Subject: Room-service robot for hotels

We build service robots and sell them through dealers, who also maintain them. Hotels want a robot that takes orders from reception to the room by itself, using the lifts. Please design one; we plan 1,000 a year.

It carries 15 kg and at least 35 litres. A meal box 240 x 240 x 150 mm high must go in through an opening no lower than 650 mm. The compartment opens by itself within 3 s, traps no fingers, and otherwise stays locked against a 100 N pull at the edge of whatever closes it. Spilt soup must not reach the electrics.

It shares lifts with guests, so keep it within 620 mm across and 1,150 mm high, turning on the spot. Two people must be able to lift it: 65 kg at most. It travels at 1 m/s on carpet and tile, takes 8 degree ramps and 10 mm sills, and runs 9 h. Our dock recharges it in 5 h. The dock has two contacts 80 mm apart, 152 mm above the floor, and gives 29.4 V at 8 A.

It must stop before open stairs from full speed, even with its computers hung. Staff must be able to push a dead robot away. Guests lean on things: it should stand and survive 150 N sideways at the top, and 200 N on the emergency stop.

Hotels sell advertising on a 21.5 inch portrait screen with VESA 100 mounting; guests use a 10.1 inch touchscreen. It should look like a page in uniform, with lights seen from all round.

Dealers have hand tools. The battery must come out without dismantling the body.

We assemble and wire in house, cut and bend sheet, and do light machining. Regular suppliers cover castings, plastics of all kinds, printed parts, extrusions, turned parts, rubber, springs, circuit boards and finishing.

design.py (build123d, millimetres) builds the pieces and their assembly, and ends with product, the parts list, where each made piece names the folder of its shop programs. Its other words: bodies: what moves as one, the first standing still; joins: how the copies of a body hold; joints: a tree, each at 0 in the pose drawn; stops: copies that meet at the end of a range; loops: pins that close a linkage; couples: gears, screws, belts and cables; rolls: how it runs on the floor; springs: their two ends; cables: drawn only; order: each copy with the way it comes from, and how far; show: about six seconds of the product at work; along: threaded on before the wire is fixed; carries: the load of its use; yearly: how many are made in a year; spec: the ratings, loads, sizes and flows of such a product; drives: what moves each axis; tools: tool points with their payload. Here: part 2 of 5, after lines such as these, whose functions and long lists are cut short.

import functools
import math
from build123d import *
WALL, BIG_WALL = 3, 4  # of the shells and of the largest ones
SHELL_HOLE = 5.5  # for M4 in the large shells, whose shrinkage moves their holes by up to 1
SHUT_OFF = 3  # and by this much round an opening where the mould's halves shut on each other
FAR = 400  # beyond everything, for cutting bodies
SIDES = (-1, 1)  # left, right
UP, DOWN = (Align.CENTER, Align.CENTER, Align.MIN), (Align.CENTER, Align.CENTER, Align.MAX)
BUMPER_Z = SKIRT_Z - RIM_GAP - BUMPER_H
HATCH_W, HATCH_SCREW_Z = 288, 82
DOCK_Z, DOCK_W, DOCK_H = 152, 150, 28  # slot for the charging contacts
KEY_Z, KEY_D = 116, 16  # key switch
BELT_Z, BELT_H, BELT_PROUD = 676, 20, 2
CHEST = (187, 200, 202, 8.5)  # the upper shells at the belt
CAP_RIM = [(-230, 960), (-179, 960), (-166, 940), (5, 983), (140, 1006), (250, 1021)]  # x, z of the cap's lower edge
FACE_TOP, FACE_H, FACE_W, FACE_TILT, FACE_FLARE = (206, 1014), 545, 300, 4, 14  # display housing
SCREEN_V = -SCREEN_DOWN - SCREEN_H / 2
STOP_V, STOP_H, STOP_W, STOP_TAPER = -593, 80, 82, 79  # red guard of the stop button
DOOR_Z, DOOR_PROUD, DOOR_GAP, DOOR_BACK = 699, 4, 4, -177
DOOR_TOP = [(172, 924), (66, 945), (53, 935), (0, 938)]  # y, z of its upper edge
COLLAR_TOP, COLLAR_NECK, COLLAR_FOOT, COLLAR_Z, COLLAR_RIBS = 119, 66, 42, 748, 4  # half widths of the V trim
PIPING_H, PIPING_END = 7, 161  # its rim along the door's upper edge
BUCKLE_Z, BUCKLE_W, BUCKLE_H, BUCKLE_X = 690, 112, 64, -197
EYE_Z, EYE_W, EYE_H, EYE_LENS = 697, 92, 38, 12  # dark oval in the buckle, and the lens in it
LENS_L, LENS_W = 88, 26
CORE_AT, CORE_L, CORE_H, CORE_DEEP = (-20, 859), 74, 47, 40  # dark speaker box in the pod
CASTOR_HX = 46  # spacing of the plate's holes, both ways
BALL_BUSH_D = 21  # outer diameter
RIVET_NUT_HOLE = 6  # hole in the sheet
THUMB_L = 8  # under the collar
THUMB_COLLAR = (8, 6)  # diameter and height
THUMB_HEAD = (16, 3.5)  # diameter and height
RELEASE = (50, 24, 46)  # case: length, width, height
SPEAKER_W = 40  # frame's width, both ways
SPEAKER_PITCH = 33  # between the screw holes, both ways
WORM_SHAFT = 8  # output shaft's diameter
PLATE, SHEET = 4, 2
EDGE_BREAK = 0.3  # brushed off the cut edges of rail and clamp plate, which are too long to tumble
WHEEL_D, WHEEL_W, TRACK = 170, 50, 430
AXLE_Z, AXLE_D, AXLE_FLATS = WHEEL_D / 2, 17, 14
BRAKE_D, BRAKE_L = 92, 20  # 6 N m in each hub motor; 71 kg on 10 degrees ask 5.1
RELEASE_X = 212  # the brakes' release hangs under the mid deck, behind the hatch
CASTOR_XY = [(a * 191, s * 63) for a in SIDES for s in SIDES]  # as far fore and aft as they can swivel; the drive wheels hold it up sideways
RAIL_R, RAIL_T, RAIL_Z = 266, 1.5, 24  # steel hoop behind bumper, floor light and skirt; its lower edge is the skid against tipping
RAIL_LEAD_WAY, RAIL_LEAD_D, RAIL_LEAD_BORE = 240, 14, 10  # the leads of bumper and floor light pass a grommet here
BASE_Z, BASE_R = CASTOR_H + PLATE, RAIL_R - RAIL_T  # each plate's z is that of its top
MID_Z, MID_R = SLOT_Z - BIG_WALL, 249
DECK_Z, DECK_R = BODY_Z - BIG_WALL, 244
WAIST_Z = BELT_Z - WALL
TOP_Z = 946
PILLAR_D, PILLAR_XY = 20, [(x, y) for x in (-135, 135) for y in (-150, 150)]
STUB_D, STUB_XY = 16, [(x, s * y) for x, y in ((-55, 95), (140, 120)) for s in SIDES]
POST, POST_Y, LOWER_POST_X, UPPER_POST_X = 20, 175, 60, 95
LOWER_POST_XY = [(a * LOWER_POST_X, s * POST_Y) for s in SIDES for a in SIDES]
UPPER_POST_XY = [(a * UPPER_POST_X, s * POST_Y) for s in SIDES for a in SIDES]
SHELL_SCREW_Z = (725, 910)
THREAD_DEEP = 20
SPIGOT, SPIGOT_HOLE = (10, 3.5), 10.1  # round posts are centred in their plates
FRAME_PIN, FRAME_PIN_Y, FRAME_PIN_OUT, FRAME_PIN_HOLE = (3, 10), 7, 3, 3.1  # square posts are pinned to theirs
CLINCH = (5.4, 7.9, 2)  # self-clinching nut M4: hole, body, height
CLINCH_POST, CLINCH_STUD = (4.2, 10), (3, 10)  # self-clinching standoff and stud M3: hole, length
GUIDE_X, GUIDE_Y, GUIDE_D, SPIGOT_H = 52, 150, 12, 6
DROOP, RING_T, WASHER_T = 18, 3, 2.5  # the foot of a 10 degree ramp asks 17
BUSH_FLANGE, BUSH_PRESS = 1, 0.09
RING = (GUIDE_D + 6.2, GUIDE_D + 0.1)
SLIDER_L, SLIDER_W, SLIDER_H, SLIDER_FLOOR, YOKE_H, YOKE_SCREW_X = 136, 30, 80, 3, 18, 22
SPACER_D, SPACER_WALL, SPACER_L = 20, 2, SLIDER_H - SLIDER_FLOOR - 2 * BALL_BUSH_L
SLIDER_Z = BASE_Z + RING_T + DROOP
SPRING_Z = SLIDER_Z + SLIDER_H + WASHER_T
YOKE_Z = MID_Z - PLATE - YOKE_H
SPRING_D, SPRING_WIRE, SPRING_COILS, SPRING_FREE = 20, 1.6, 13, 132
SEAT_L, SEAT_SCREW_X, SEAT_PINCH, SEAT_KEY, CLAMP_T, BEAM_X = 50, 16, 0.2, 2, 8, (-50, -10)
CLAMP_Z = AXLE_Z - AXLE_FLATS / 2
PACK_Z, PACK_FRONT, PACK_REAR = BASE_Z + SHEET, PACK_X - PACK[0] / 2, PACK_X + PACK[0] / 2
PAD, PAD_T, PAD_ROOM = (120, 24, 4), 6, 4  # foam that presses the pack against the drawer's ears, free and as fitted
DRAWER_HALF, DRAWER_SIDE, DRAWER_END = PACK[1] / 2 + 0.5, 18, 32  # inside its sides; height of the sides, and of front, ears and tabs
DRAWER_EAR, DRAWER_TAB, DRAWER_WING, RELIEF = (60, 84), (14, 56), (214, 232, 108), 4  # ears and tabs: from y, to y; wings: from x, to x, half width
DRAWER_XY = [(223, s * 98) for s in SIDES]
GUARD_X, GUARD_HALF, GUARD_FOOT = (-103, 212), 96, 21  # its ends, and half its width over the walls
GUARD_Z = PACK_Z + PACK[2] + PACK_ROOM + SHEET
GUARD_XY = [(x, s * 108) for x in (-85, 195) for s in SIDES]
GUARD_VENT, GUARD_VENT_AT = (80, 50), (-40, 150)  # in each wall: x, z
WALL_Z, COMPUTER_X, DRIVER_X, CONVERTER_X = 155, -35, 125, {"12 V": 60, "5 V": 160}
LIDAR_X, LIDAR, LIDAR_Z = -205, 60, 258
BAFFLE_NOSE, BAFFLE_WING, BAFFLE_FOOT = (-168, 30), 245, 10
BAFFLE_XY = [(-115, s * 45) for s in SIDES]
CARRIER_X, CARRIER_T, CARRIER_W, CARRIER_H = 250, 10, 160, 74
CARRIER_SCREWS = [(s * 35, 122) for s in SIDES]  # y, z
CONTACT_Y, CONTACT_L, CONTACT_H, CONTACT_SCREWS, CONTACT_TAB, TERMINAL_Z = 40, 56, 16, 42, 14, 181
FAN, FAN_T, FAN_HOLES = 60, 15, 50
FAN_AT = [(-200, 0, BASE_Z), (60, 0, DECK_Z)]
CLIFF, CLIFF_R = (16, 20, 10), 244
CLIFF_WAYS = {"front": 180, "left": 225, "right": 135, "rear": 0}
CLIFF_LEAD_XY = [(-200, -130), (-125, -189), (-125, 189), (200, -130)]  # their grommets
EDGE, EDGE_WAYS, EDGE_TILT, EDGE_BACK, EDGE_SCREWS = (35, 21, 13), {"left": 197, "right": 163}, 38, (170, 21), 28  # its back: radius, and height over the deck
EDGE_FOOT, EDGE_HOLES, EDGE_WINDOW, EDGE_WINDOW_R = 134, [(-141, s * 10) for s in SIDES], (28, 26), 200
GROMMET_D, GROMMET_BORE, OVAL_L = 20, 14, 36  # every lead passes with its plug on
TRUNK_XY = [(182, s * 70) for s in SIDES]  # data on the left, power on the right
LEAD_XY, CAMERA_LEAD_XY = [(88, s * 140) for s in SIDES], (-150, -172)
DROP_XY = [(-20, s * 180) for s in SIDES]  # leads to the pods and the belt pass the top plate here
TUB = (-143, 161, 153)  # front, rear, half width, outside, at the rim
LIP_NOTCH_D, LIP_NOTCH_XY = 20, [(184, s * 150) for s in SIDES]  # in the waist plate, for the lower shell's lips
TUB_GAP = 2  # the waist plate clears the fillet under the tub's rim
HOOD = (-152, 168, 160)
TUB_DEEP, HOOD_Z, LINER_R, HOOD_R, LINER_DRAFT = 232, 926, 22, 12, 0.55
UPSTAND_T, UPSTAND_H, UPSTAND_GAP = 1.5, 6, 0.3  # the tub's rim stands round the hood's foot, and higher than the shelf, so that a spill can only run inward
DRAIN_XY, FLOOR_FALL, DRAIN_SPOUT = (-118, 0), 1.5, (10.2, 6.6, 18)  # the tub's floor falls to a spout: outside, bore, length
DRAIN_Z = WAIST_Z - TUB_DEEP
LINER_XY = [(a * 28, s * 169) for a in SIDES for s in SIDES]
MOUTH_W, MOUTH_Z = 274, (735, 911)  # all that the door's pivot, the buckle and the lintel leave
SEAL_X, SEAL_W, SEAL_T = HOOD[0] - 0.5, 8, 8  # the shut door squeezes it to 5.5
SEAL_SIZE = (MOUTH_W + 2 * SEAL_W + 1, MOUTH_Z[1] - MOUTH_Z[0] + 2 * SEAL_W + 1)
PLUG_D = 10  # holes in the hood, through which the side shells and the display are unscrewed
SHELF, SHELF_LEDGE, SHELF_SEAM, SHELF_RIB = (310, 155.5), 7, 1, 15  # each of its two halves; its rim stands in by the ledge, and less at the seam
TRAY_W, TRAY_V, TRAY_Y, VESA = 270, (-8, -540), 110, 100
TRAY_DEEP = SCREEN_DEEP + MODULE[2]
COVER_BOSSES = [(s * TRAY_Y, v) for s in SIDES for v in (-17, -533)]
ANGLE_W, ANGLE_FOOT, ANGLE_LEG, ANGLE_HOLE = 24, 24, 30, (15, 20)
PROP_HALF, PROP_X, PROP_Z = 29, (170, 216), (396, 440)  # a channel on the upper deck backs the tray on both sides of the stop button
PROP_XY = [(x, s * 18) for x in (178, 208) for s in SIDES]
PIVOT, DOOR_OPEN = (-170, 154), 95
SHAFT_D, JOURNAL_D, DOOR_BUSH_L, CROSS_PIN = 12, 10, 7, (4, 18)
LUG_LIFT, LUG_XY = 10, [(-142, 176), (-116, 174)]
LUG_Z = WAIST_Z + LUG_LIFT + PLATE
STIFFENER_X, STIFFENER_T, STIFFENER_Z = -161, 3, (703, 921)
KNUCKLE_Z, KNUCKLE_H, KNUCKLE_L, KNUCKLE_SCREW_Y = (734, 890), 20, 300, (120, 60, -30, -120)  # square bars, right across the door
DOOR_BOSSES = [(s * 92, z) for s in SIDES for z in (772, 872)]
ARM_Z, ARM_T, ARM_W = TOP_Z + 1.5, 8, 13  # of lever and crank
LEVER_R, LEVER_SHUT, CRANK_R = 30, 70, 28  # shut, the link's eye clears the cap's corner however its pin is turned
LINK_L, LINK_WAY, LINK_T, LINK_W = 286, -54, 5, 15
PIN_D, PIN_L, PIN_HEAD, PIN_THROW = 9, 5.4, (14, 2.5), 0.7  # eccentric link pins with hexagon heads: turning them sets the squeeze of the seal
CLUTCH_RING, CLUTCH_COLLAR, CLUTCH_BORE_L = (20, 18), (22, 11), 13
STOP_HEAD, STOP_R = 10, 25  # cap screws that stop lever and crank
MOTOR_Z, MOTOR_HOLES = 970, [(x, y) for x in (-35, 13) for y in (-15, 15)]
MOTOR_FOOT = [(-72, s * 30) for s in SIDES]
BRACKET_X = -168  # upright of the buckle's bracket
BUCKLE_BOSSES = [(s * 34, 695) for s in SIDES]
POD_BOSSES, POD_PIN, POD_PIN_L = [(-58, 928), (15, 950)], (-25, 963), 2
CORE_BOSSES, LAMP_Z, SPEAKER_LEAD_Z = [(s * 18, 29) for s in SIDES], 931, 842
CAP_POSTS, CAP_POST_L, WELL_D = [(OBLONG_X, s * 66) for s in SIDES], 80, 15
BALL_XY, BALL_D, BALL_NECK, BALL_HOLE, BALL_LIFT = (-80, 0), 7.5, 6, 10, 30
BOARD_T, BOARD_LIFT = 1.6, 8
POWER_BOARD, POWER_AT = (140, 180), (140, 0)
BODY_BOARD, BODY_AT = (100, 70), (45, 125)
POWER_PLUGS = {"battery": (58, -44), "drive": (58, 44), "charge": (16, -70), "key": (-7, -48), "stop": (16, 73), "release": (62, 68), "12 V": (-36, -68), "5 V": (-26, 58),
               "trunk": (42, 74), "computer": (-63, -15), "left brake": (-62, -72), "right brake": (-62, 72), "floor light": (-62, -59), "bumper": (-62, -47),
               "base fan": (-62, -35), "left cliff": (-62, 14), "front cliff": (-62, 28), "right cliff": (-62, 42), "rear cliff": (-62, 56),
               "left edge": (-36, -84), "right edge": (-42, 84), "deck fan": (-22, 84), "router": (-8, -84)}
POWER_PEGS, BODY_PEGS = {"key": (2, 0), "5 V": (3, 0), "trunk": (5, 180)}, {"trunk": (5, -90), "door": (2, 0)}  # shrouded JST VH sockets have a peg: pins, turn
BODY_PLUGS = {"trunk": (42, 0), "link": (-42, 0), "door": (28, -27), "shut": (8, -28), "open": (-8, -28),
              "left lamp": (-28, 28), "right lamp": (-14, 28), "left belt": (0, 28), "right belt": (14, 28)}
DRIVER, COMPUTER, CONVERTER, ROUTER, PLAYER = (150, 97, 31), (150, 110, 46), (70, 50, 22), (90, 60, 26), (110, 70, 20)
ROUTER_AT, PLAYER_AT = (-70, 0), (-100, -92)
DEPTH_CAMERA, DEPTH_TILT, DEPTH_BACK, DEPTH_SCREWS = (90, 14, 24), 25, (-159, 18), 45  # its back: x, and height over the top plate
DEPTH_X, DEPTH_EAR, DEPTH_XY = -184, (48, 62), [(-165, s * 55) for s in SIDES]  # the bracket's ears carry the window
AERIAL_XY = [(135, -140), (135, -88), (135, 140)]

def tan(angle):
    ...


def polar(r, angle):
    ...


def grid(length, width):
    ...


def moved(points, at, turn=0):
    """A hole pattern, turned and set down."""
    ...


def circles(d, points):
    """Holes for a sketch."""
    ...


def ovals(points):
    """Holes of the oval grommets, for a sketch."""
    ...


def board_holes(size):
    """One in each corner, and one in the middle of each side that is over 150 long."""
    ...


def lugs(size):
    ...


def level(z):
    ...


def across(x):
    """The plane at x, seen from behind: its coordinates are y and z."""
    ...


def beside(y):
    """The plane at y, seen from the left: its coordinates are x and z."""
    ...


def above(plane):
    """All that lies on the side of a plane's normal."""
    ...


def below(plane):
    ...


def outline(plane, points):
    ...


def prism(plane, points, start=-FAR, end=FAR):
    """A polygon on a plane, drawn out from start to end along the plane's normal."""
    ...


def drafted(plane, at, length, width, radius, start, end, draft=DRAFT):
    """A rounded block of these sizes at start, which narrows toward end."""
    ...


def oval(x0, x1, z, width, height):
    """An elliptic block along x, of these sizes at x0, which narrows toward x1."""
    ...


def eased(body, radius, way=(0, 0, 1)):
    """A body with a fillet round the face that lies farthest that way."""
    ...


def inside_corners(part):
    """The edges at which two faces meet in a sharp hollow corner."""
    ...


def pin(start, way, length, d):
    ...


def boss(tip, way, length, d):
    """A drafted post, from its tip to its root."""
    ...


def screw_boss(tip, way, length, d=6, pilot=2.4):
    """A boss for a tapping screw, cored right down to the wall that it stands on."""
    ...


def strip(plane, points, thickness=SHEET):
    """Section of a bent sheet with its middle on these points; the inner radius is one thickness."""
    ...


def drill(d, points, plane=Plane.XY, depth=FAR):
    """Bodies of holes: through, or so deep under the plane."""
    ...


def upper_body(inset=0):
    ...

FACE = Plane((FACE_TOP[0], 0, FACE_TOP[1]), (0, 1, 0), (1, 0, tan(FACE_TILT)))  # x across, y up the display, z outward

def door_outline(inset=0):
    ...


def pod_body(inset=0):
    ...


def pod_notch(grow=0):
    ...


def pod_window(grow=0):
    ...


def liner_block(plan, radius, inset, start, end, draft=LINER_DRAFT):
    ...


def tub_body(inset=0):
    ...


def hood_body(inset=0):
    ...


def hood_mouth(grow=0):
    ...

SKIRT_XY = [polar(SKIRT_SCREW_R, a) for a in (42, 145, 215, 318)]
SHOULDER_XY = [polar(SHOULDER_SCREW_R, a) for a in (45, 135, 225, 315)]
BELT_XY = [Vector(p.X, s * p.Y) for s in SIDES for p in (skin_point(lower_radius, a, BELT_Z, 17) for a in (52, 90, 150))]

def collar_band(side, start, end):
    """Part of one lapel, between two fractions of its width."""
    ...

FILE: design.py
def make_collar():
    top = DOOR_TOP[1][1]
    edge = [(COLLAR_FOOT, COLLAR_Z), (COLLAR_TOP + 5, top + 2), (-COLLAR_TOP - 5, top + 2), (-COLLAR_FOOT, COLLAR_Z)]
    ribs = lambda side: [collar_band(side, (k + 0.08 - 0.2 * (k == 0)) / COLLAR_RIBS, (k + 0.86) / COLLAR_RIBS) for k in range(COLLAR_RIBS)]
    under_edge = lambda y: (y, top - 1 - PIPING_H + (abs(y) - DOOR_TOP[1][0]) * (DOOR_TOP[0][1] - top) / (DOOR_TOP[0][0] - DOOR_TOP[1][0]))
    piping = [under_edge(COLLAR_NECK), under_edge(PIPING_END), (PIPING_END, top + 2), (-PIPING_END, top + 2), under_edge(-PIPING_END), under_edge(-COLLAR_NECK)]
    with BuildPart() as collar:
        add(prism(Plane.YZ, edge, -FAR, -100).fuse(prism(Plane.YZ, piping, -FAR, -100)) & prism(Plane.YZ, door_outline(1), -FAR, -90))
        add(upper_body(-DOOR_PROUD - WALL), mode=Mode.INTERSECT)
        raised = ribs(1) + [rib.cut(collar_band(1, -1, 1)) for rib in ribs(-1)]  # one lapel crosses over the other
        add(prism(Plane.YZ, door_outline(-5), -220, -150).cut(*raised).cut(upper_body(-DOOR_PROUD - 1.8)), mode=Mode.SUBTRACT)
        add(upper_body(-DOOR_PROUD - 0.04), mode=Mode.SUBTRACT)
    return collar.part


def buckle_body(inset=0):
    face = BUCKLE_X + inset
    body = oval(-CHEST[0] + 6, face, BUCKLE_Z, BUCKLE_W - 2 * inset, BUCKLE_H - 2 * inset)
    if inset:
        body = eased(body, inset / 2, (-1, 0, 0))
    return body.cut(oval(BUCKLE_X - 5, face + 1, EYE_Z, EYE_W + 1.2 + inset, EYE_H + 1.2 + inset))


def make_buckle():
    with BuildPart() as buckle:
        add(buckle_body() & below(across(-CHEST[0] + 2)))
        add(buckle_body(2.5), mode=Mode.SUBTRACT)
        add([screw_boss((BRACKET_X - SHEET / 2, y, z), (-1, 0, 0), BRACKET_X - BUCKLE_X - 3.5) for y, z in BUCKLE_BOSSES])
        add(drill(EYE_LENS + 2, [(0, EYE_Z)], across(BUCKLE_X)), mode=Mode.SUBTRACT)  # the camera looks through here
    return buckle.part


def make_buckle_window():
    with BuildPart() as window:
        with BuildSketch():
            Ellipse(EYE_W / 2, EYE_H / 2)
            Circle(EYE_LENS / 2 + 0.5, mode=Mode.SUBTRACT)
        extrude(amount=SHEET)
    return window.part


def make_camera_window():
    (_, _), (wide, high), (narrow, low), (_, arch) = DOOR_TOP
    top, wide, narrow, low, arch = CAP_RIM[0][1], wide - 1, narrow - 2, low + DOOR_GAP - 1, arch + DOOR_GAP - 1
    with BuildPart() as window:
        with BuildSketch():
            Polygon(*[(y, z - TOP_Z) for y, z in ((0, arch), (narrow, low), (wide, high + DOOR_GAP), (wide, top), (-wide, top), (-wide, high + DOOR_GAP), (-narrow, low))], align=None)
        extrude(amount=SHEET)
    return window.part


@functools.cache
def make_left_pod():
    with BuildPart() as pod:
        add(pod_body() & above(beside(-CHEST[2])))
        fillet(pod.edges().group_by(Axis.Y)[0], 2)
        add(pod_body(WALL), mode=Mode.SUBTRACT)
        fillet(inside_corners(pod.part), WALL / 2)
        add([pod_notch(), pod_window()], mode=Mode.SUBTRACT)
        add([screw_boss((x, -CHEST[2], z), (0, -1, 0), 30) & pod_body(WALL / 2) for x, z in POD_BOSSES])
        add(boss((POD_PIN[0], POD_PIN_L - CHEST[2], POD_PIN[1]), (0, -1, 0), POD_PIN_L, 2.4))  # locates it on the shell
    return pod.part


def make_right_pod():
    return mirror(make_left_pod(), Plane.XZ)


def make_pod_lens():
    with BuildPart() as lens:
        with BuildSketch():
            RectangleRounded(LENS_L, LENS_W, 6)
        extrude(amount=SHEET)
    return lens.part


def core_body(inset=0):
    return drafted(Plane.XY, (0, 0), CORE_L - 2 * inset, CORE_H - 2 * inset, 5 - inset, -1, CORE_DEEP - inset, 0.7)


SPEAKER_SCREWS = [(s * SPEAKER_PITCH / 2, s * SPEAKER_PITCH / 2) for s in SIDES]
SPEAKER_Z = CORE_DEEP - SHEET - 7
SPEAKER_COLLAR, SPEAKER_RING = (38.6, 35.8), 1.2  # it seals on the speaker's card ring, and parts the cone's front from its back


def make_speaker_box():
    with BuildPart() as box:
        add(core_body() & above(Plane.XY))
        add(eased(core_body(SHEET), SHEET / 2), mode=Mode.SUBTRACT)
        with BuildSketch():  # two feet inside the pod
            with Locations([(x, y - 1) for x, y in CORE_BOSSES]):
                RectangleRounded(10, 11, 1)
            add(circles(4, CORE_BOSSES), mode=Mode.SUBTRACT)
        extrude(amount=SHEET)
        add([boss((x, y, 11), (0, 0, -1), 11, 6) - boss((x, y, 11), (0, 0, -1), 11, 2.1) for x, y in CORE_BOSSES])
        add([screw_boss((x, y, SPEAKER_Z), (0, 0, 1), 8) for x, y in SPEAKER_SCREWS])
        lip, high = SPEAKER_Z + SPEAKER_RING, 8 - SPEAKER_RING
        add(screw_boss((0, 0, lip), (0, 0, 1), high, *SPEAKER_COLLAR))
        add([drafted(Plane.XY, (s * (SPEAKER_W / 2 - 0.3), 0), 2.8, 1.6, 0.3, lip + high, lip + 0.5).rotate(Axis.Z, 45) for s in SIDES])  # webs to the bosses
        with BuildSketch(level(CORE_DEEP)):
            with GridLocations(6, 0, 5, 1):
                SlotOverall(24, 3, rotation=90)
        extrude(amount=-SHEET - 1, mode=Mode.SUBTRACT)  # sound slots
    return box.part


EAR_Z = BELT_Z + UPSTAND_H


def liner_ears(z):
    """Four ears that tub and hood share."""
    with BuildPart() as ears:
        with BuildSketch(level(z)):
            with Locations([(x, y - math.copysign(4, y)) for x, y in LINER_XY]):
                RectangleRounded(16, 22, 5)
            with Locations(LINER_XY):
                Circle(SHELL_HOLE / 2, mode=Mode.SUBTRACT)
        extrude(amount=WALL)
    return ears.part


def make_tub():
    plan, outside, (spout, bore, length) = (SEAL_X, *HOOD[1:]), UPSTAND_GAP + UPSTAND_T, DRAIN_SPOUT
    tip = Vector(*DRAIN_XY, DRAIN_Z - length)
    with BuildPart() as tub:
        add(liner_block(plan, HOOD_R, -outside, WAIST_Z, EAR_Z))
        add(liner_block(plan, HOOD_R, -UPSTAND_GAP, BELT_Z, EAR_Z + 1, -LINER_DRAFT), mode=Mode.SUBTRACT)
        add([liner_ears(WAIST_Z), tub_body() & below(level(BELT_Z - 1)), boss(tip, (0, 0, 1), length + 1, spout)])
        fillet(inside_corners(tub.part).filter_by_position(Axis.Z, WAIST_Z - 1, WAIST_Z + 1), WALL / 2)  # under the rim
        add([boss((x, y, EAR_Z), (0, 0, -1), UPSTAND_H + 1, 10) for x, y in LINER_XY])  # the hood's ears lie on these
        add([tub_body(WALL), boss(tip, (0, 0, 1), length + 2 * WALL, bore)], mode=Mode.SUBTRACT)
        add([boss((x, y, WAIST_Z), (0, 0, 1), 2 * UPSTAND_H, SHELL_HOLE) for x, y in LINER_XY], mode=Mode.SUBTRACT)
    return tub.part


def seal_land(start, end):
    """The upright strip of the hood's front on which the seal lies."""
    half, top = SEAL_SIZE[0] / 2, (sum(MOUTH_Z) + SEAL_SIZE[1]) / 2
    return prism(Plane.YZ, [(-half, BELT_Z), (half, BELT_Z), (half, top), (-half, top)], start, end)


def under_ears():
    """The hood's ears reach over the tub's rim; under them its wall is drafted the other way."""
    return [drafted(Plane.XY, (x, math.copysign(HOOD[2] + 11.2, y)), 20, 24, 1, BELT_Z - 1, EAR_Z, SHUT_OFF) for x, y in LINER_XY]


def hood_wall(outside, z):
    """From the hood's middle to the inner face of a wall."""
    return outside - WALL - (z - BELT_Z + 1) * tan(LINER_DRAFT)


TRAY_PLUG_Z = WAIST_Z + ANGLE_HOLE[1] - 2
PLUGS = [Plane((a * UPPER_POST_X, s * hood_wall(HOOD[2], z), z), z_dir=(0, -s, -tan(LINER_DRAFT))) for s in SIDES for a in SIDES for z in SHELL_SCREW_Z]
PLUGS += [Plane((hood_wall(HOOD[1], TRAY_PLUG_Z), s * TRAY_Y, TRAY_PLUG_Z), z_dir=(-1, 0, -tan(LINER_DRAFT))) for s in SIDES]


def moulded_hood():
    with BuildPart() as hood:
        add([hood_body() & above(level(BELT_Z)), liner_ears(EAR_Z), seal_land(SEAL_X, SEAL_X + 4.5)])
        add([hood_body(WALL), hood_mouth(), *under_ears()], mode=Mode.SUBTRACT)
    return hood.part


def make_hood():
    with BuildPart() as hood:
        add(moulded_hood())
        add([hole for plane in PLUGS for hole in drill(PLUG_D, [(0, 0)], plane.offset(1), WALL + 2)], mode=Mode.SUBTRACT)
    return hood.part


def make_shelf():  # one of two halves, which lift out through the door and open the tub
    def rim(inset, draft):
        """Round in the tub's corners, and carried out to the corners of the seam."""
        with BuildSketch(level(1), mode=Mode.PRIVATE) as plan:
            with Locations((0, SHELF[1] / 2 - SHELF_SEAM - inset)):
                Rectangle(SHELF[0] - 2 * (SHELF_LEDGE + inset), SHELF[1] - SHELF_LEDGE - SHELF_SEAM - 2 * inset, align=(Align.CENTER, Align.MAX))
            fillet(plan.vertices().group_by(Axis.Y)[-1], 4 - inset)
            fillet(plan.vertices().group_by(Axis.Y)[0], LINER_R - WALL - inset)
        return Solid.extrude_taper(plan.sketch.face(), (0, 0, -SHELF_RIB - 1), draft)

    blade = lambda at: [(at - 1.1, 1), (at - 0.95, -SHELF_RIB), (at + 0.95, -SHELF_RIB), (at + 1.1, 1)]
    with BuildPart() as shelf:
        with BuildSketch() as sketch:
            Rectangle(*SHELF)
            fillet(sketch.vertices().group_by(Axis.Y)[-1], 1)  # at the seam it lies on the tub's ledge right to its edge
            fillet(sketch.vertices().group_by(Axis.Y)[0], LINER_R)
            with GridLocations(240, 0, 2, 1):
                SlotOverall(40, 22, rotation=90, mode=Mode.SUBTRACT)  # finger holes
        extrude(amount=WALL)
        add(rim(0, 0.6).cut(rim(2.2, -0.6)))
        add([prism(Plane.XZ, blade(60 * k)) & rim(1, 0) for k in (-1.5, -0.5, 0.5, 1.5)] + [prism(Plane.YZ, blade(25 * s)) & rim(1, 0) for s in SIDES])
    return shelf.part


# ================================================================ chassis and frame
CASTOR_SCREW_XY = [p for at in CASTOR_XY for p in moved(grid(CASTOR_HX, CASTOR_HX), at)]
GUIDE_XY = [(a * GUIDE_X, s * GUIDE_Y) for s in SIDES for a in SIDES]
YOKE_XY = [(a * YOKE_SCREW_X, s * GUIDE_Y) for s in SIDES for a in SIDES]
COMPUTER_XY, POWER_XY = moved(lugs(COMPUTER), (COMPUTER_X, 0), 90), moved(board_holes(POWER_BOARD), POWER_AT)
WALL_STUDS = [(s, at) for s, size, x in ((1, DRIVER, DRIVER_X), *[(-1, CONVERTER, x) for x in CONVERTER_X.values()]) for at in moved(lugs(size), (x, WALL_Z))]  # side; x, z
CLIFF_XY = [polar(CLIFF_R, way) for way in CLIFF_WAYS.values()]
CLIFF_SCREW_XY = [p for at, way in zip(CLIFF_XY, CLIFF_WAYS.values()) for p in moved(lugs(CLIFF), tuple(at), way + 90)]
EDGE_XY = [p for way in EDGE_WAYS.values() for p in moved(EDGE_HOLES, (0, 0), way - 180)]
RELEASE_XY = moved(lugs(RELEASE), (RELEASE_X, 0), 90)
LOWER_PIN_XY, UPPER_PIN_XY = (moved(posts, (0, FRAME_PIN_Y)) for posts in (LOWER_POST_XY, UPPER_POST_XY))
RAIL_HOLES = [(0, HATCH_SCREW_Z, RIVET_NUT_HOLE), (RAIL_LEAD_WAY, BUMPER_Z, RAIL_LEAD_D)]  # way, z, diameter
CRADLE_HOLES, LIDAR_HOLES = moved(grid(20, LIDAR + 34), (4, 0)), grid(30, 44)

LEVER_PIN, LEVER_OPEN = Vector(PIVOT) + polar(LEVER_R, LEVER_SHUT), LEVER_SHUT - DOOR_OPEN
CRANK_AT, CRANK_SHUT = LEVER_PIN + polar(LINK_L + CRANK_R, LINK_WAY), LINK_WAY + 180


def crank_open():
    """Which way the crank points when the door is open, by the law of cosines."""
    reach = Vector(PIVOT) + polar(LEVER_R, LEVER_OPEN) - CRANK_AT
    return math.degrees(math.atan2(reach.Y, reach.X) - math.acos((CRANK_R ** 2 + reach.length ** 2 - LINK_L ** 2) / (2 * CRANK_R * reach.length)))


CRANK_SWING = round(CRANK_SHUT - crank_open(), 2)
DOOR_STOP_XY = [at + polar(STOP_R, way) + polar((ARM_W + STOP_HEAD) / 2, way + turn) for at, way, turn in ((CRANK_AT, CRANK_SHUT, 90), (Vector(PIVOT), LEVER_OPEN, -90))]
MOTOR = Plane((CRANK_AT.X, CRANK_AT.Y, MOTOR_Z), (0, 1, 0), (0, 0, -1))
MOTOR_FOOT_XY = moved(MOTOR_FOOT, tuple(CRANK_AT), 90)
SENSOR_WAYS, SENSOR_R = (CRANK_SHUT, CRANK_SHUT - CRANK_SWING), 57  # 1.5 from the crank's tip
SENSOR_XY = [CRANK_AT + polar(SENSOR_R, a) for a in SENSOR_WAYS]
BRACKET_XY = [(BRACKET_X + 9, s * 25) for s in SIDES]
TRAY_FRONT = FACE.offset(-TRAY_DEEP - SHEET)


def tray_x(z):
    return TRAY_FRONT.origin.X + (TRAY_FRONT.origin.Z - z) * tan(FACE_TILT)


ANGLE_AT = [Pos(tray_x(z), s * TRAY_Y, z) for z in (WAIST_Z, TOP_Z) for s in SIDES]
ANGLE_XY = [(at.position.X - ANGLE_HOLE[0], at.position.Y) for at in ANGLE_AT]
ANGLE_LEGS = [at.position + TRAY_FRONT.y_dir * ANGLE_HOLE[1] for at in ANGLE_AT]


def make_base_plate():
    with BuildPart() as plate:
        with BuildSketch() as sketch:
            Circle(BASE_R)
            with Locations([(0, s * (TRACK / 2 + 29)) for s in SIDES]):
                RectangleRounded(WHEEL_D + 10, 120, 8, mode=Mode.SUBTRACT)
            with Locations([(0, s * (TRACK - WHEEL_W) / 2) for s in SIDES]):
                RectangleRounded(BRAKE_D + 8, 2 * BRAKE_L + 10, 4, mode=Mode.SUBTRACT)
            with Locations([(0, s * GUIDE_Y) for s in SIDES]):
                RectangleRounded(SEAT_L + 6, 84, 4, mode=Mode.SUBTRACT)
            fan = FAN_AT[0][:2]
            add(circles(5, CASTOR_SCREW_XY) + circles(SPIGOT_HOLE, PILLAR_XY) + circles(GUIDE_D, GUIDE_XY) + circles(4.5, GUARD_XY), mode=Mode.SUBTRACT)
            add(circles(4, moved(grid(FAN_HOLES, FAN_HOLES), fan) + DRAWER_XY) + circles(3, CLIFF_SCREW_XY), mode=Mode.SUBTRACT)
            add(ovals(LEAD_XY) + circles(FAN - 6, [fan]) + circles(GROMMET_D, CLIFF_LEAD_XY + [DRAIN_XY]), mode=Mode.SUBTRACT)
        extrude(amount=PLATE)
    return plate.part


def make_rail():
    """A rolled hoop, welded shut and stitched to the base plate's rim from below."""
    with BuildPart() as rail:
        add(tube(2 * RAIL_R, 2 * BASE_R, BASE_Z - RAIL_Z))
        chamfer(rail.edges().filter_by(GeomType.CIRCLE), EDGE_BREAK)
        for way, z, d in RAIL_HOLES:
            add(pin(polar(BASE_R - 5, way) + Vector(0, 0, z - RAIL_Z), polar(1, way), 10, d), mode=Mode.SUBTRACT)
    return rail.part


def make_mid_deck():
    with BuildPart() as deck:
        with BuildSketch():
            Circle(MID_R)
            with Locations((LIDAR_X - 20, 0)):
                RectangleRounded(LIDAR + 44, LIDAR + 6, 3, mode=Mode.SUBTRACT)
            add(circles(SPIGOT_HOLE, PILLAR_XY + STUB_XY) + circles(6.6, YOKE_XY) + ovals(TRUNK_XY) + circles(FAN, [FAN_AT[1][:2]]), mode=Mode.SUBTRACT)
            add(circles(4, SKIRT_XY + BAFFLE_XY + moved(CRADLE_HOLES, (LIDAR_X, 0))) + circles(3, RELEASE_XY) + circles(GROMMET_D, [DRAIN_XY]), mode=Mode.SUBTRACT)
        extrude(amount=PLATE)
    return deck.part


def make_upper_deck():
    fan = FAN_AT[1][:2]
    with BuildPart() as deck:
        with BuildSketch():
            Circle(DECK_R)
            add(circles(SPIGOT_HOLE, STUB_XY) + circles(6.6, LOWER_POST_XY) + circles(FRAME_PIN_HOLE, LOWER_PIN_XY) + ovals(TRUNK_XY) + circles(FAN - 6, [fan]), mode=Mode.SUBTRACT)
            add(circles(4, SHOULDER_XY + PROP_XY + moved(grid(FAN_HOLES, FAN_HOLES), fan)) + circles(3, EDGE_XY + moved(lugs(ROUTER), ROUTER_AT, 90)), mode=Mode.SUBTRACT)
            add(circles(GROMMET_D, [DRAIN_XY]), mode=Mode.SUBTRACT)
            with Locations([Location(polar(EDGE_WINDOW_R, way), (0, 0, way)) for way in EDGE_WAYS.values()]):
                RectangleRounded(*EDGE_WINDOW, 4, mode=Mode.SUBTRACT)  # the edge sensors look through these
        extrude(amount=PLATE)
    return deck.part


def deck_outline(front, rear, half, front_r, rear_r):
    with BuildSketch() as sketch:
        with Locations(((front + rear) / 2, 0)):
            Rectangle(rear - front, 2 * half)
        fillet(sketch.vertices().group_by(Axis.X)[0], front_r)
        fillet(sketch.vertices().group_by(Axis.X)[-1], rear_r)
    return sketch.sketch


def make_waist_plate():
    with BuildPart() as plate:
        with BuildSketch():
            add(deck_outline(-174, 197, 191, 62, 85))
            add(deck_outline(TUB[0] - TUB_GAP, TUB[1] + TUB_GAP, TUB[2] + TUB_GAP, LINER_R + TUB_GAP, LINER_R + TUB_GAP), mode=Mode.SUBTRACT)
            add(circles(6.6, LOWER_POST_XY + UPPER_POST_XY) + circles(FRAME_PIN_HOLE, LOWER_PIN_XY + UPPER_PIN_XY) + ovals(TRUNK_XY), mode=Mode.SUBTRACT)
            add(circles(4, BELT_XY + LINER_XY + LUG_XY + ANGLE_XY[:2]) + circles(3, BRACKET_XY), mode=Mode.SUBTRACT)
            add(circles(LIP_NOTCH_D, LIP_NOTCH_XY), mode=Mode.SUBTRACT)
        extrude(amount=PLATE)
    return plate.part


def make_top_plate():
    with BuildPart() as plate:
        with BuildSketch():
            add(deck_outline(-179, 176, 194, 42, 60))
            with Locations(TRUNK_XY):
                SlotOverall(60, 26, mode=Mode.SUBTRACT)  # the trunks come up here
            with Locations((-179, 0)):
                RectangleRounded(8, 190, 3, mode=Mode.SUBTRACT)  # the door's tips stand here
            add(circles(6.6, UPPER_POST_XY) + circles(FRAME_PIN_HOLE, UPPER_PIN_XY) + circles(JOURNAL_D + 2, [PIVOT, CRANK_AT]) + circles(GROMMET_D, DROP_XY + [CAMERA_LEAD_XY]), mode=Mode.SUBTRACT)
            add(circles(4, ANGLE_XY[2:] + MOTOR_FOOT_XY + [BALL_XY]) + circles(4.5, CAP_POSTS) + circles(6.1, AERIAL_XY + DOOR_STOP_XY), mode=Mode.SUBTRACT)
            add(circles(3, moved(board_holes(BODY_BOARD), BODY_AT) + moved(lugs(PLAYER), PLAYER_AT, 90) + SENSOR_XY + DEPTH_XY), mode=Mode.SUBTRACT)
        extrude(amount=PLATE)
    return plate.part


def tapped_ends(length):
    return [pin((0, 0, 0), (0, 0, 1), THREAD_DEEP, 6), pin((0, 0, length), (0, 0, -1), THREAD_DEEP, 6)]


def post_steps(d, length):
    """Diameter, up to: a spigot, the length between the plates, a spigot."""
    return [SPIGOT, (d, SPIGOT[1] + length), (SPIGOT[0], 2 * SPIGOT[1] + length)]

def round_post(d, length):
    steps = post_steps(d, length)
    with BuildPart() as post:
        add(stepped(steps))
        add(tapped_ends(steps[-1][1]), mode=Mode.SUBTRACT)
    return post.part


PILLAR_L, STUB_L = MID_Z - PLATE - BASE_Z, DECK_Z - PLATE - MID_Z
LOWER_POST_L, UPPER_POST_L = WAIST_Z - PLATE - DECK_Z, TOP_Z - PLATE - WAIST_Z
ROD_L = YOKE_Z + SPIGOT_H - BASE_Z + PLATE
FRAME_PIN_DEEP = FRAME_PIN[1] - FRAME_PIN_OUT + 2
POST_HALF = [(POST / 2, -POST / 2), (POST / 2, -4), (8, -4), (8, -7), (5, -7), (5, 7), (8, 7), (8, 4), (POST / 2, 4), (POST / 2, POST / 2)]
POST_SECTION = POST_HALF + [(-x, -y) for x, y in POST_HALF]  # a cable groove on each side


def make_pillar():
    return round_post(PILLAR_D, PILLAR_L)


def make_stub_post():
    return round_post(STUB_D, STUB_L)


def frame_post(length, cross_holes=()):
    with BuildPart() as post:
        with BuildSketch():
            Polygon(*POST_SECTION, align=None)
        extrude(amount=length)
        add(tapped_ends(length) + drill(3.9, [(0, z) for z in cross_holes], Plane.XZ), mode=Mode.SUBTRACT)
        add([pin((0, FRAME_PIN_Y, z), (0, 0, way), FRAME_PIN_DEEP, FRAME_PIN[0]) for z, way in ((0, 1), (length, -1))], mode=Mode.SUBTRACT)
    return post.part


def make_lower_post():
    return frame_post(LOWER_POST_L)


def make_upper_post():
    return frame_post(UPPER_POST_L, [z - WAIST_Z for z in SHELL_SCREW_Z])


def make_guide_rod():  # shaft as sold: 12 h6, hardened and ground, with a soft core
    with BuildPart() as rod:
        add(stepped([(GUIDE_D - 0.01, ROD_L)]))
        add(tapped_ends(ROD_L), mode=Mode.SUBTRACT)
    return rod.part


def pair(x):
    return [(s * x, 0) for s in SIDES]


def make_slider():
    """Each bore holds two ball bushes and their spacer, under the spring's washer; the slot underneath squares the axle seat."""
    with BuildPart() as slider:
        Box(SLIDER_L, SLIDER_W, SLIDER_H, align=UP)
        add(drill(BALL_BUSH_D, pair(GUIDE_X), level(SLIDER_H), SLIDER_H - SLIDER_FLOOR), mode=Mode.SUBTRACT)  # H7
        chamfer(slider.edges().filter_by(GeomType.CIRCLE).group_by(Axis.Z)[-1], 0.4)
        Box(SEAT_L + 0.1, SLIDER_W, SEAT_KEY, align=UP, mode=Mode.SUBTRACT)
        add(drill(GUIDE_D + 1, pair(GUIDE_X)) + [pin(p, (0, 0, 1), THREAD_DEEP, 6) for p in pair(SEAT_SCREW_X)], mode=Mode.SUBTRACT)
    return slider.part


def make_bush_spacer():
    return tube(SPACER_D, SPACER_D - 2 * SPACER_WALL, SPACER_L)


YOKE_SINK = 6.5


def make_yoke():
    with BuildPart() as yoke:
        Box(SLIDER_L, SLIDER_W, YOKE_H, align=UP)
        add(drill(6.6, pair(GUIDE_X)) + drill(6, pair(YOKE_SCREW_X)), mode=Mode.SUBTRACT)
        add(drill(11, pair(GUIDE_X), level(YOKE_H), YOKE_SINK) + drill(GUIDE_D, pair(GUIDE_X), level(SPIGOT_H), SPIGOT_H), mode=Mode.SUBTRACT)
    return yoke.part


SEAT_H, SEAT_SLOT = SLIDER_Z + SEAT_KEY - CLAMP_Z - SEAT_PINCH, (AXLE_D + 0.1, AXLE_FLATS - SEAT_PINCH)


def make_axle_seat():
    """Its slot is shallower than the axle's flats, so that the clamp plate squeezes."""
    with BuildPart() as seat:
        Box(SEAT_L, SLIDER_W, SEAT_H, align=UP)
        Box(SEAT_SLOT[0], SLIDER_W, SEAT_SLOT[1], align=UP, mode=Mode.SUBTRACT)
        add(drill(6.6, pair(SEAT_SCREW_X)), mode=Mode.SUBTRACT)
    return seat.part


def plain_clamp_plate():
    """An ear under each hub motor's axle, and a beam between them that passes in front of the motors' leads."""
    (front, back), tip, inner, outer = BEAM_X, SEAT_L / 2 + 1, GUIDE_Y - SLIDER_W / 2, GUIDE_Y + SLIDER_W / 2
    half = [(back, inner), (tip, inner), (tip, outer), (front, outer)]
    with BuildPart() as clamp:
        with BuildSketch() as sketch:
            Polygon(*half, *[(x, -y) for x, y in half[::-1]], align=None)
            fillet(sketch.vertices(), 4)
            add(circles(6.6, grid(2 * SEAT_SCREW_X, 2 * GUIDE_Y)), mode=Mode.SUBTRACT)
        extrude(amount=CLAMP_T)
    return clamp.part


def make_clamp_plate():
    with BuildPart() as clamp:
        add(plain_clamp_plate())
        chamfer([edge for face in clamp.faces().filter_by(Plane.XY) for edge in face.outer_wire().edges()], EDGE_BREAK)
    return clamp.part


def tube(outside, inside, length):
    with BuildPart() as ring:
        with BuildSketch():
            Circle(outside / 2)
            Circle(inside / 2, mode=Mode.SUBTRACT)
        extrude(amount=length)
    return ring.part


def make_spring():
    return tube(SPRING_D, SPRING_D - 2 * SPRING_WIRE, YOKE_Z - SPRING_Z)


def make_stop_ring():
    return tube(*RING, RING_T)


def make_pack_pad():
    with BuildPart() as pad:
        with BuildSketch():
            RectangleRounded(*PAD)
        extrude(amount=PAD_T)
    return pad.part


def hat(half, drop, foot):
    """Middle line of a hat section whose top is at 0."""
    top, low = -SHEET / 2, SHEET / 2 - drop
    return [(-half - foot, low), (-half, low), (-half, top), (half, top), (half, low), (half + foot, low)]


def make_pack_guard():
    """Its roof is z = 0. Studs and standoffs are clinched in flush, so that nothing points at the pack."""
    front, rear = GUARD_X
    with BuildPart() as guard:
        extrude(strip(across(front), hat(GUARD_HALF - SHEET / 2, GUARD_Z - BASE_Z, GUARD_FOOT + SHEET / 2)), rear - front, dir=(1, 0, 0))
        add(drill(CLINCH[0], GUARD_XY) + drill(CLINCH_STUD[0], COMPUTER_XY) + drill(CLINCH_POST[0], POWER_XY), mode=Mode.SUBTRACT)
        add([pin((at.X, 0, at.Y - GUARD_Z), (0, s, 0), FAR, CLINCH_STUD[0]) for s, at in WALL_STUDS], mode=Mode.SUBTRACT)
        with BuildSketch(Plane.XZ):
            with Locations((GUARD_VENT_AT[0], GUARD_VENT_AT[1] - GUARD_Z)):
                RectangleRounded(*GUARD_VENT, 10)
        extrude(amount=GUARD_HALF, both=True, mode=Mode.SUBTRACT)
    return guard.part


def flange(start, end, height):
    """A lip bent up from a floor on z = 0. Its inner face stands over the line from start to end."""
    start, end, mid = Vector(start), Vector(end), SHEET / 2
    along = (end - start).normalized()
    section = strip(Plane(start, along.rotate(Axis.Z, 90), along), [(2 * SHEET + mid, mid), (-mid, mid), (-mid, height)])
    return Solid.extrude(section, end - start)


def make_pack_drawer():
    """Its front and two ears hold the pack, two wings take the thumb screws, and two tabs carry the charging contacts."""
    front, back, (ear_in, ear_out), (tab_in, tail), (wing_from, wing_to, wing) = PACK_FRONT - PAD_ROOM, CARRIER_X - CARRIER_T - SHEET, DRAWER_EAR, DRAWER_TAB, DRAWER_WING
    side_from, side_to, flat = front + 3 * SHEET, PACK_REAR - 3 * SHEET, 2 * SHEET
    half = [(front + flat, ear_out), (side_from, ear_out), (side_from, DRAWER_HALF - flat), (side_to, DRAWER_HALF - flat), (side_to, ear_out), (PACK_REAR - flat, ear_out),
            (PACK_REAR - flat, ear_in - RELIEF), (wing_from - 12, tail), (wing_from, tail + 12), (wing_from, wing), (wing_to, wing), (wing_to, tail), (back - flat, tail)]
    with BuildPart() as drawer:
        with BuildSketch() as sketch:
            Polygon(*half[::-1], *[(x, -y) for x, y in half], align=None)
            fillet(sketch.vertices().filter_by(lambda v: abs(v.Y) > wing - 1), 5)
            add(circles(4.5, DRAWER_XY), mode=Mode.SUBTRACT)
        extrude(amount=SHEET)
        lips = [flange((side_to, DRAWER_HALF), (side_from, DRAWER_HALF), DRAWER_SIDE), flange((PACK_REAR, ear_in), (PACK_REAR, ear_out), DRAWER_END),
                flange((back, tab_in), (back, tail), DRAWER_END)]
        add([flange((front, ear_out), (front, -ear_out), DRAWER_END), *lips, *[lip.mirror(Plane.XZ) for lip in lips]])
        add(drill(3.4, [(y, z - BASE_Z) for y, z in CARRIER_SCREWS], across(back + SHEET), SHEET), mode=Mode.SUBTRACT)
    return drawer.part


def make_stop_prop():
    """The rear edges of its cheeks bear on the display tray."""
    (front, rear), (low, high), middle = PROP_X, PROP_Z, PROP_HALF - SHEET / 2
    cheek = [(front, DECK_Z), (rear, DECK_Z), (rear, DECK_Z + 10), (tray_x(low), low), (tray_x(high), high), (tray_x(high) - 10, high), (front, DECK_Z + 14)]
    with BuildPart() as prop:
        extrude(strip(across(front), [(-middle, FAR), (-middle, SHEET / 2), (middle, SHEET / 2), (middle, FAR)]), FAR, dir=(1, 0, 0))
        add(prism(Plane.XZ, [(x, z - DECK_Z) for x, z in cheek]), mode=Mode.INTERSECT)
        add(drill(4.5, PROP_XY), mode=Mode.SUBTRACT)
    return prop.part


EDGE_VIEW = Plane((-EDGE_BACK[0], 0, EDGE_BACK[1]), (0, 1, 0), (-1, 0, -tan(EDGE_TILT)))  # the back of a sensor that looks straight ahead, seen from the upper deck


def make_edge_bracket():
    mid, lean = SHEET / 2, polar(1, 90 + EDGE_TILT)
    back = Vector(-EDGE_BACK[0], EDGE_BACK[1]) + polar(mid, EDGE_TILT)
    root = back - lean * ((back.Y - mid) / lean.Y)
    with BuildPart() as bracket:
        extrude(strip(Plane.XZ, [(-EDGE_FOOT, mid), root, back + lean * (EDGE[1] / 2)]), EDGE[0] / 2 + 2, both=True)
        add(drill(3.4, EDGE_HOLES) + drill(3.4, pair(EDGE_SCREWS / 2), EDGE_VIEW, SHEET), mode=Mode.SUBTRACT)
    return bracket.part


CRADLE_H = MID_Z - PLATE - LIDAR_Z + SHEET


def make_lidar_cradle():
    with BuildPart() as cradle:
        extrude(strip(Plane.YZ, [(y, -z) for y, z in hat(LIDAR / 2 + 5, CRADLE_H, 20)]), 22, both=True)
        add(drill(4.5, CRADLE_HOLES) + drill(3.4, LIDAR_HOLES), mode=Mode.SUBTRACT)
    return cradle.part


def make_baffle():
    """The back of the lidar slot: a nose and two wings that leave the lidar 270 degrees."""
    (x, y), height = BAFFLE_NOSE, STUB_L - 1
    nose, root = Vector(x + 3, y - 1), Vector(x, y) + polar(8, 45) + polar(3, -45)
    tip = root + polar(BAFFLE_WING - 8, 45)
    half = [nose, root, tip, tip + polar(BAFFLE_FOOT, -45), root + polar(100, 45) + polar(BAFFLE_FOOT, -45)]
    flip = lambda p: Vector(p.X, -p.Y)
    with BuildPart() as baffle:
        add(prism(Plane.XY, half + [flip(p) for p in half[::-1]], 0, SHEET))
        for a, b in ((flip(nose) + Vector(0, 2), nose - Vector(0, 2)), (root, tip), (flip(tip), flip(root))):
            along = (b - a).normalized()
            section = strip(Plane(a, along.rotate(Axis.Z, 90), along), [(-1, SHEET / 2), (3.5, SHEET / 2), (3.5, height)])
            extrude(section, (b - a).length, dir=along)
        add(drill(4.5, BAFFLE_XY) + drill(GROMMET_D + 6, [DRAIN_XY]), mode=Mode.SUBTRACT)
    return baffle.part


CONTACT_XY = [(s * CONTACT_Y + a * CONTACT_SCREWS / 2, DOCK_Z) for s in SIDES for a in SIDES]


def make_contact_carrier():
    """Drawn in y and z, as it stands on the base plate."""
    with BuildPart() as carrier:
        with BuildSketch():
            RectangleRounded(CARRIER_W, CARRIER_H, 4, align=(Align.CENTER, Align.MIN))
            add(circles(2.3, [(y, z - BASE_Z) for y, z in CONTACT_XY + CARRIER_SCREWS]) + circles(KEY_D + 4, [(0, KEY_Z - BASE_Z)]), mode=Mode.SUBTRACT)
        extrude(amount=CARRIER_T)
    return carrier.part


def make_charging_contact():
    """Its tab stands above the carrier and takes the lead's ring terminal."""
    reach = TERMINAL_Z - DOCK_Z
    with BuildPart() as contact:
        with BuildSketch():
            RectangleRounded(CONTACT_L, CONTACT_H, 3)
            with Locations((0, reach / 2)):
                SlotCenterToCenter(reach, CONTACT_TAB, rotation=90)
            add(circles(3.2, pair(CONTACT_SCREWS / 2)) + circles(CLINCH[0], [(0, reach)]), mode=Mode.SUBTRACT)
        extrude(amount=SHEET)
    return contact.part


def make_display_tray():
    """In the coordinates of the display's face."""
    top, foot = TRAY_V
    with BuildPart() as tray:
        with BuildSketch() as sketch:
            Polygon((-TRAY_W / 2, top), (-TRAY_W / 2, foot), (-40, foot), (-30, STOP_V - 28), (30, STOP_V - 28), (40, foot), (TRAY_W / 2, foot), (TRAY_W / 2, top), align=None)
            fillet(sketch.vertices(), 6)
            with Locations([(0, SCREEN_V + s * 150) for s in SIDES]):
                RectangleRounded(170, 110, 25, mode=Mode.SUBTRACT)  # for the display's sockets and its warmth
            add(circles(4.5, moved(grid(VESA, VESA), (0, SCREEN_V))), mode=Mode.SUBTRACT)  # VESA MIS-D 100
            add(circles(3.4, COVER_BOSSES) + circles(22.5, [(0, STOP_V)]), mode=Mode.SUBTRACT)
            add(circles(CLINCH[0], [tuple(FACE.to_local_coords(p))[:2] for p in ANGLE_LEGS]), mode=Mode.SUBTRACT)
        extrude(amount=SHEET)
    return tray.part


def make_tray_angle():
    up = polar(1, 90 + FACE_TILT)
    corner = Vector(-SHEET / 2 / tan(45 - FACE_TILT / 2), SHEET / 2)
    with BuildPart() as angle:
        extrude(strip(Plane.XZ, [(-ANGLE_FOOT, SHEET / 2), corner, corner + up * ANGLE_LEG]), ANGLE_W / 2, both=True)
        add(drill(4.5, [(-ANGLE_HOLE[0], 0)], level(SHEET), SHEET), mode=Mode.SUBTRACT)
        add(pin(Vector(up.X, 0, up.Y) * ANGLE_HOLE[1], -FACE.z_dir, SHEET, 4.5), mode=Mode.SUBTRACT)
    return angle.part


def make_buckle_bracket():
    with BuildPart() as bracket:
        extrude(strip(Plane.XZ, [(0, 35), (0, SHEET / 2), (13, SHEET / 2)]), 42, both=True)
        add(drill(3.4, [(x - BRACKET_X, y) for x, y in BRACKET_XY]) + drill(3.4, [(y, z - WAIST_Z) for y, z in BUCKLE_BOSSES], Plane.YZ), mode=Mode.SUBTRACT)
        add(drill(12, [(0, EYE_Z - WAIST_Z)], Plane.YZ), mode=Mode.SUBTRACT)  # the plug of the camera's lead
    return bracket.part


DEPTH_VIEW = Plane((DEPTH_BACK[0], 0, DEPTH_BACK[1]), (0, 1, 0), (-1, 0, -tan(DEPTH_TILT)))  # the camera's back, seen from the top plate


def make_camera_bracket():
    """A leg that leans forward carries the depth camera; an ear on each side of it carries the window."""
    (inner, outer), mid, lean = DEPTH_EAR, SHEET / 2, polar(1, 90 + DEPTH_TILT)
    back = Vector(DEPTH_BACK) + polar(mid, DEPTH_TILT)
    root = back - lean * ((back.Y - mid) / lean.Y)
    rear = root.X + 13
    with BuildPart() as bracket:
        extrude(strip(Plane.XZ, [(rear, mid), root, back + lean * (DEPTH_CAMERA[1] / 2)]), DEPTH_CAMERA[0] / 2, both=True)
        for s in SIDES:
            extrude(strip(beside(s * inner), [(rear, mid), (DEPTH_X + mid, mid), (DEPTH_X + mid, 13.5)]), outer - inner, dir=(0, s, 0))
        with Locations((rear, 0, 0)):
            Box(9, 2 * outer, SHEET, align=(Align.MAX, Align.CENTER, Align.MIN))
        add(drill(3.4, DEPTH_XY) + drill(3.4, pair(DEPTH_SCREWS / 2), DEPTH_VIEW, SHEET), mode=Mode.SUBTRACT)
    return bracket.part


# ================================================================ door mechanism
def make_stiffener():
    """Drawn in y and z; it is the inner face of the door."""
    (low, high), notch, hinge_end = STIFFENER_Z, BUCKLE_W / 2 + 9, PIVOT[1] + 4
    with BuildPart() as stiffener:
        with BuildSketch() as sketch:
            Polygon((-160, low), (-notch, low), (-notch, low + 22), (notch, low + 22), (notch, low), (hinge_end, low), (hinge_end, high), (-160, high), align=None)
            fillet(sketch.vertices(), 5)
            add(circles(3.4, DOOR_BOSSES) + circles(4.5, [(y, z + KNUCKLE_H / 2) for y in KNUCKLE_SCREW_Y for z in KNUCKLE_Z]), mode=Mode.SUBTRACT)
        extrude(amount=STIFFENER_T)
    return stiffener.part


KNUCKLE_BACK = STIFFENER_X - PIVOT[0]  # from the shaft's axis
KNUCKLE_NOSE, KNUCKLE_END = KNUCKLE_H - KNUCKLE_BACK, 9
CROSS_HOLE = CROSS_PIN[0]  # H12 for spring pins ISO 8752


def make_knuckle():
    with BuildPart() as knuckle:
        add(Solid.make_box(KNUCKLE_BACK + KNUCKLE_NOSE, KNUCKLE_L, KNUCKLE_H, Plane((-KNUCKLE_NOSE, KNUCKLE_END - KNUCKLE_L, 0))))
        add(drill(SHAFT_D, [(0, 0)]) + drill(4, [(y - PIVOT[1], KNUCKLE_H / 2) for y in KNUCKLE_SCREW_Y], Plane.YZ), mode=Mode.SUBTRACT)
        add(drill(CROSS_HOLE, [(0, KNUCKLE_H / 2)], Plane.YZ), mode=Mode.SUBTRACT)
    return knuckle.part


def stepped(steps):
    """A turned piece on z = 0, with both ends chamfered. steps: diameter, up to."""
    with BuildPart() as bar:
        for (d, top), foot in zip(steps, [0] + [top for _, top in steps]):
            with BuildSketch(level(foot)):
                Circle(d / 2)
            extrude(amount=top - foot)
        chamfer([bar.edges().sort_by(Axis.Z)[k] for k in (0, -1)], 0.5)
    return bar.part


SHAFT_Z, JOURNAL = LUG_Z + BUSH_FLANGE - DOOR_BUSH_L, JOURNAL_D - 0.05
CLUTCH_Z = TOP_Z + BUSH_FLANGE - DOOR_BUSH_L
SHAFT_STEPS = [(JOURNAL, DOOR_BUSH_L), (SHAFT_D - 0.03, CLUTCH_Z - 1 - SHAFT_Z), (JOURNAL, ARM_Z + ARM_T + 3 - SHAFT_Z)]
CROSS_PIN_Z = [*[z + KNUCKLE_H / 2 for z in KNUCKLE_Z], ARM_Z + ARM_T / 2]
CLUTCH_STEPS = [(JOURNAL, DOOR_BUSH_L), (CLUTCH_RING[1], ARM_Z + ARM_T - CLUTCH_Z), (CLUTCH_COLLAR[0], ARM_Z + ARM_T + CLUTCH_COLLAR[1] - CLUTCH_Z)]
CLUTCH_SCREW_Z = CLUTCH_STEPS[-1][1] - CLUTCH_COLLAR[1] / 2


def make_door_shaft():  # bar as sold quenched and tempered, 750 MPa yield
    with BuildPart() as shaft:
        add(stepped(SHAFT_STEPS))
        add(drill(CROSS_HOLE, [(0, z - SHAFT_Z) for z in CROSS_PIN_Z], Plane.YZ), mode=Mode.SUBTRACT)
    return shaft.part


def make_clutch_hub():
    """It sits on the gear motor's shaft and runs in a bush of the top plate, which takes the link's force."""
    with BuildPart() as hub:
        add(stepped(CLUTCH_STEPS))
        add(drill(WORM_SHAFT, [(0, 0)], level(CLUTCH_STEPS[-1][1]), CLUTCH_BORE_L), mode=Mode.SUBTRACT)
        add(pin((0, 0, CLUTCH_SCREW_Z), (1, 0, 0), CLUTCH_COLLAR[0], 5), mode=Mode.SUBTRACT)  # set screw, on the shaft's flat
    return hub.part


def make_pivot_lug():
    first, second = (Vector(p) - Vector(PIVOT) for p in LUG_XY)
    with BuildPart() as lug:
        with BuildSketch():
            for a, b, width in ((Vector(), first, 18), (first, second, 14)):
                with Locations((a + b) / 2):
                    SlotCenterToCenter((b - a).length, width, rotation=math.degrees(math.atan2(b.Y - a.Y, b.X - a.X)))
            add(circles(JOURNAL_D + 2, [(0, 0)]) + circles(4.5, [first, second]), mode=Mode.SUBTRACT)
        extrude(amount=PLATE)
    return lug.part


def arm(length, hub_r, bore, shut):
    """The link pin's screw lies beside the pin's axis, by its throw."""
    with BuildPart() as part:
        with BuildSketch():
            Circle(hub_r)
            with Locations((length / 2, 0)):
                SlotCenterToCenter(length, ARM_W)
            add(circles(bore, [(0, 0)]) + circles(5, [Vector(length, 0) + polar(PIN_THROW, LINK_WAY + 90 - shut)]), mode=Mode.SUBTRACT)
        extrude(amount=ARM_T)
    return part.part


LEVER_HUB, CRANK_HUB = 9, 14


def plain_lever():
    return arm(LEVER_R, LEVER_HUB, JOURNAL_D, LEVER_SHUT)


def make_lever():
    with BuildPart() as lever:
        add(plain_lever())
        add(pin(polar(-LEVER_HUB, -LEVER_SHUT) + Vector(0, 0, ARM_T / 2), polar(1, -LEVER_SHUT), 2 * LEVER_HUB + 1, CROSS_HOLE), mode=Mode.SUBTRACT)
    return lever.part


def make_crank():
    return arm(CRANK_R, CRANK_HUB, CLUTCH_RING[0], CRANK_SHUT)


def make_link():
    with BuildPart() as link:
        with BuildSketch():
            SlotCenterToCenter(LINK_L, LINK_W)
            add(circles(PIN_D, pair(LINK_L / 2)), mode=Mode.SUBTRACT)
        extrude(amount=LINK_T)
    return link.part


PIN_RUN, PIN_BORE = PIN_D - 0.05, 5.1


def make_link_pin():
    with BuildPart() as sleeve:
        add([pin((0, 0, 0), (0, 0, 1), PIN_L, PIN_RUN), hexagon(PIN_HEAD[0], level(PIN_L), PIN_HEAD[1])])
        chamfer(sleeve.edges().sort_by(Axis.Z)[0], 0.2)
        add(drill(PIN_BORE, [(PIN_THROW, 0)]), mode=Mode.SUBTRACT)
    return sleeve.part


def make_motor_bracket():
    """In the motor's coordinates: z runs down from the gearbox's face."""
    foot = MOTOR_Z - TOP_Z - SHEET / 2
    with BuildPart() as bracket:
        extrude(strip(Plane.XZ, [(22, SHEET / 2), (-54, SHEET / 2), (-54, foot), (-81, foot)]), 39, both=True)
        add(drill(4.5, MOTOR_HOLES) + drill(5, MOTOR_FOOT) + drill(14, [(0, 0)]), mode=Mode.SUBTRACT)
    return bracket.part


def make_door_seal():
    """A closed frame round the hood's mouth."""
    with BuildPart() as seal:
        with BuildSketch():
            Rectangle(*SEAL_SIZE)
            Rectangle(*(v - 2 * SEAL_W for v in SEAL_SIZE), mode=Mode.SUBTRACT)
        extrude(amount=SEAL_T)
    return seal.part


def bare_board(size, plugs, pegs):
    with BuildPart() as board:
        with BuildSketch():
            RectangleRounded(*size, 3)
            add(circles(3.2, board_holes(size)), mode=Mode.SUBTRACT)
            add(circles(1.4, [moved([(-(pins - 1) * 3.96 / 2 - 1.5, 3.4)], plugs[name], turn)[0] for name, (pins, turn) in pegs.items()]), mode=Mode.SUBTRACT)
        extrude(amount=BOARD_T)
    return board.part


def make_power_board():
    return bare_board(POWER_BOARD, POWER_PLUGS, POWER_PEGS)


def make_body_board():
    return bare_board(BODY_BOARD, BODY_PLUGS, BODY_PEGS)


# ================================================================ bought parts
HEADS = {("ISO7380", 3): (5.7, 1.65), ("ISO7380", 4): (7.6, 2.2), ("ISO7380", 5): (9.5, 2.75), ("ISO7380", 6): (10.5, 3.3),
         ("FLANGED", 4): (9.4, 2.2), ("FLANGED", 6): (13.6, 3.3), ("COIN", 4): (10, 2.5), ("ISO4762", 6): (10, 6), ("TAPPING", 2.9): (5.5, 2.4), ("TAPPING", 3.5): (6.6, 2.9)}


def hexagon(flats, plane, amount):
    return Solid.extrude(Face(outline(plane, [polar(flats / math.sqrt(3), a) for a in range(0, 360, 60)])), plane.z_dir * amount)


@functools.cache
def make_screw(name):
    kind, size = name.split()
    d, length = map(float, size.strip("M").split("x"))
    head, high = HEADS[kind, d]
    with BuildPart() as screw:
        with BuildSketch(Plane.XZ):
            point = (0.3, 0.8 * d) if kind == "TAPPING" else (0.39 * d, 0.11 * d)
            button = [(head / 2, 0.15 * high), (0.44 * head, 0.55 * high), (0.26 * head, high)]
            crown = {"ISO4762": [(head / 2, 0.9 * high), (0.45 * head, high)], "FLANGED": [(head / 2, 0.35 * high), (0.37 * head, 0.35 * high), (0.22 * head, high)]}.get(kind, button)
            Polygon((0, -length), (point[0], -length), (d / 2, point[1] - length), (d / 2, 0), (head / 2, 0), *crown, (0, high), align=None)
        revolve(axis=Axis.Z)
        if kind == "COIN":
            with Locations((0, 0, high)):
                Box(2.2, head, 1.2 * high, mode=Mode.SUBTRACT)
        else:
            add(hexagon(0.83 * d if kind == "ISO4762" else 0.6 * d, level(high), -0.55 * high), mode=Mode.SUBTRACT)
    return screw.part


def make_thumb_screw():  # its knurl is left out
    with BuildPart() as screw:
        add(stepped([(4, THUMB_L), (THUMB_COLLAR[0], THUMB_L + THUMB_COLLAR[1]), (THUMB_HEAD[0], THUMB_L + THUMB_COLLAR[1] + THUMB_HEAD[1])]).translate((0, 0, -THUMB_L)))
    return screw.part


def make_set_screw(d, length):
    with BuildPart() as screw:
        Cylinder(d / 2, length, align=DOWN)
        chamfer(screw.edges().sort_by(Axis.Z)[0], 0.12 * d)
        add(hexagon(d / 2, Plane.XY, -d / 2), mode=Mode.SUBTRACT)
    return screw.part


def make_nut(d, flats, high, collar=0):
    with BuildPart() as nut:
        add(hexagon(flats, Plane.XY, high))
        Cylinder(0.46 * flats, high + collar, align=UP)
        add(drill(d, [(0, 0)]), mode=Mode.SUBTRACT)
    return nut.part
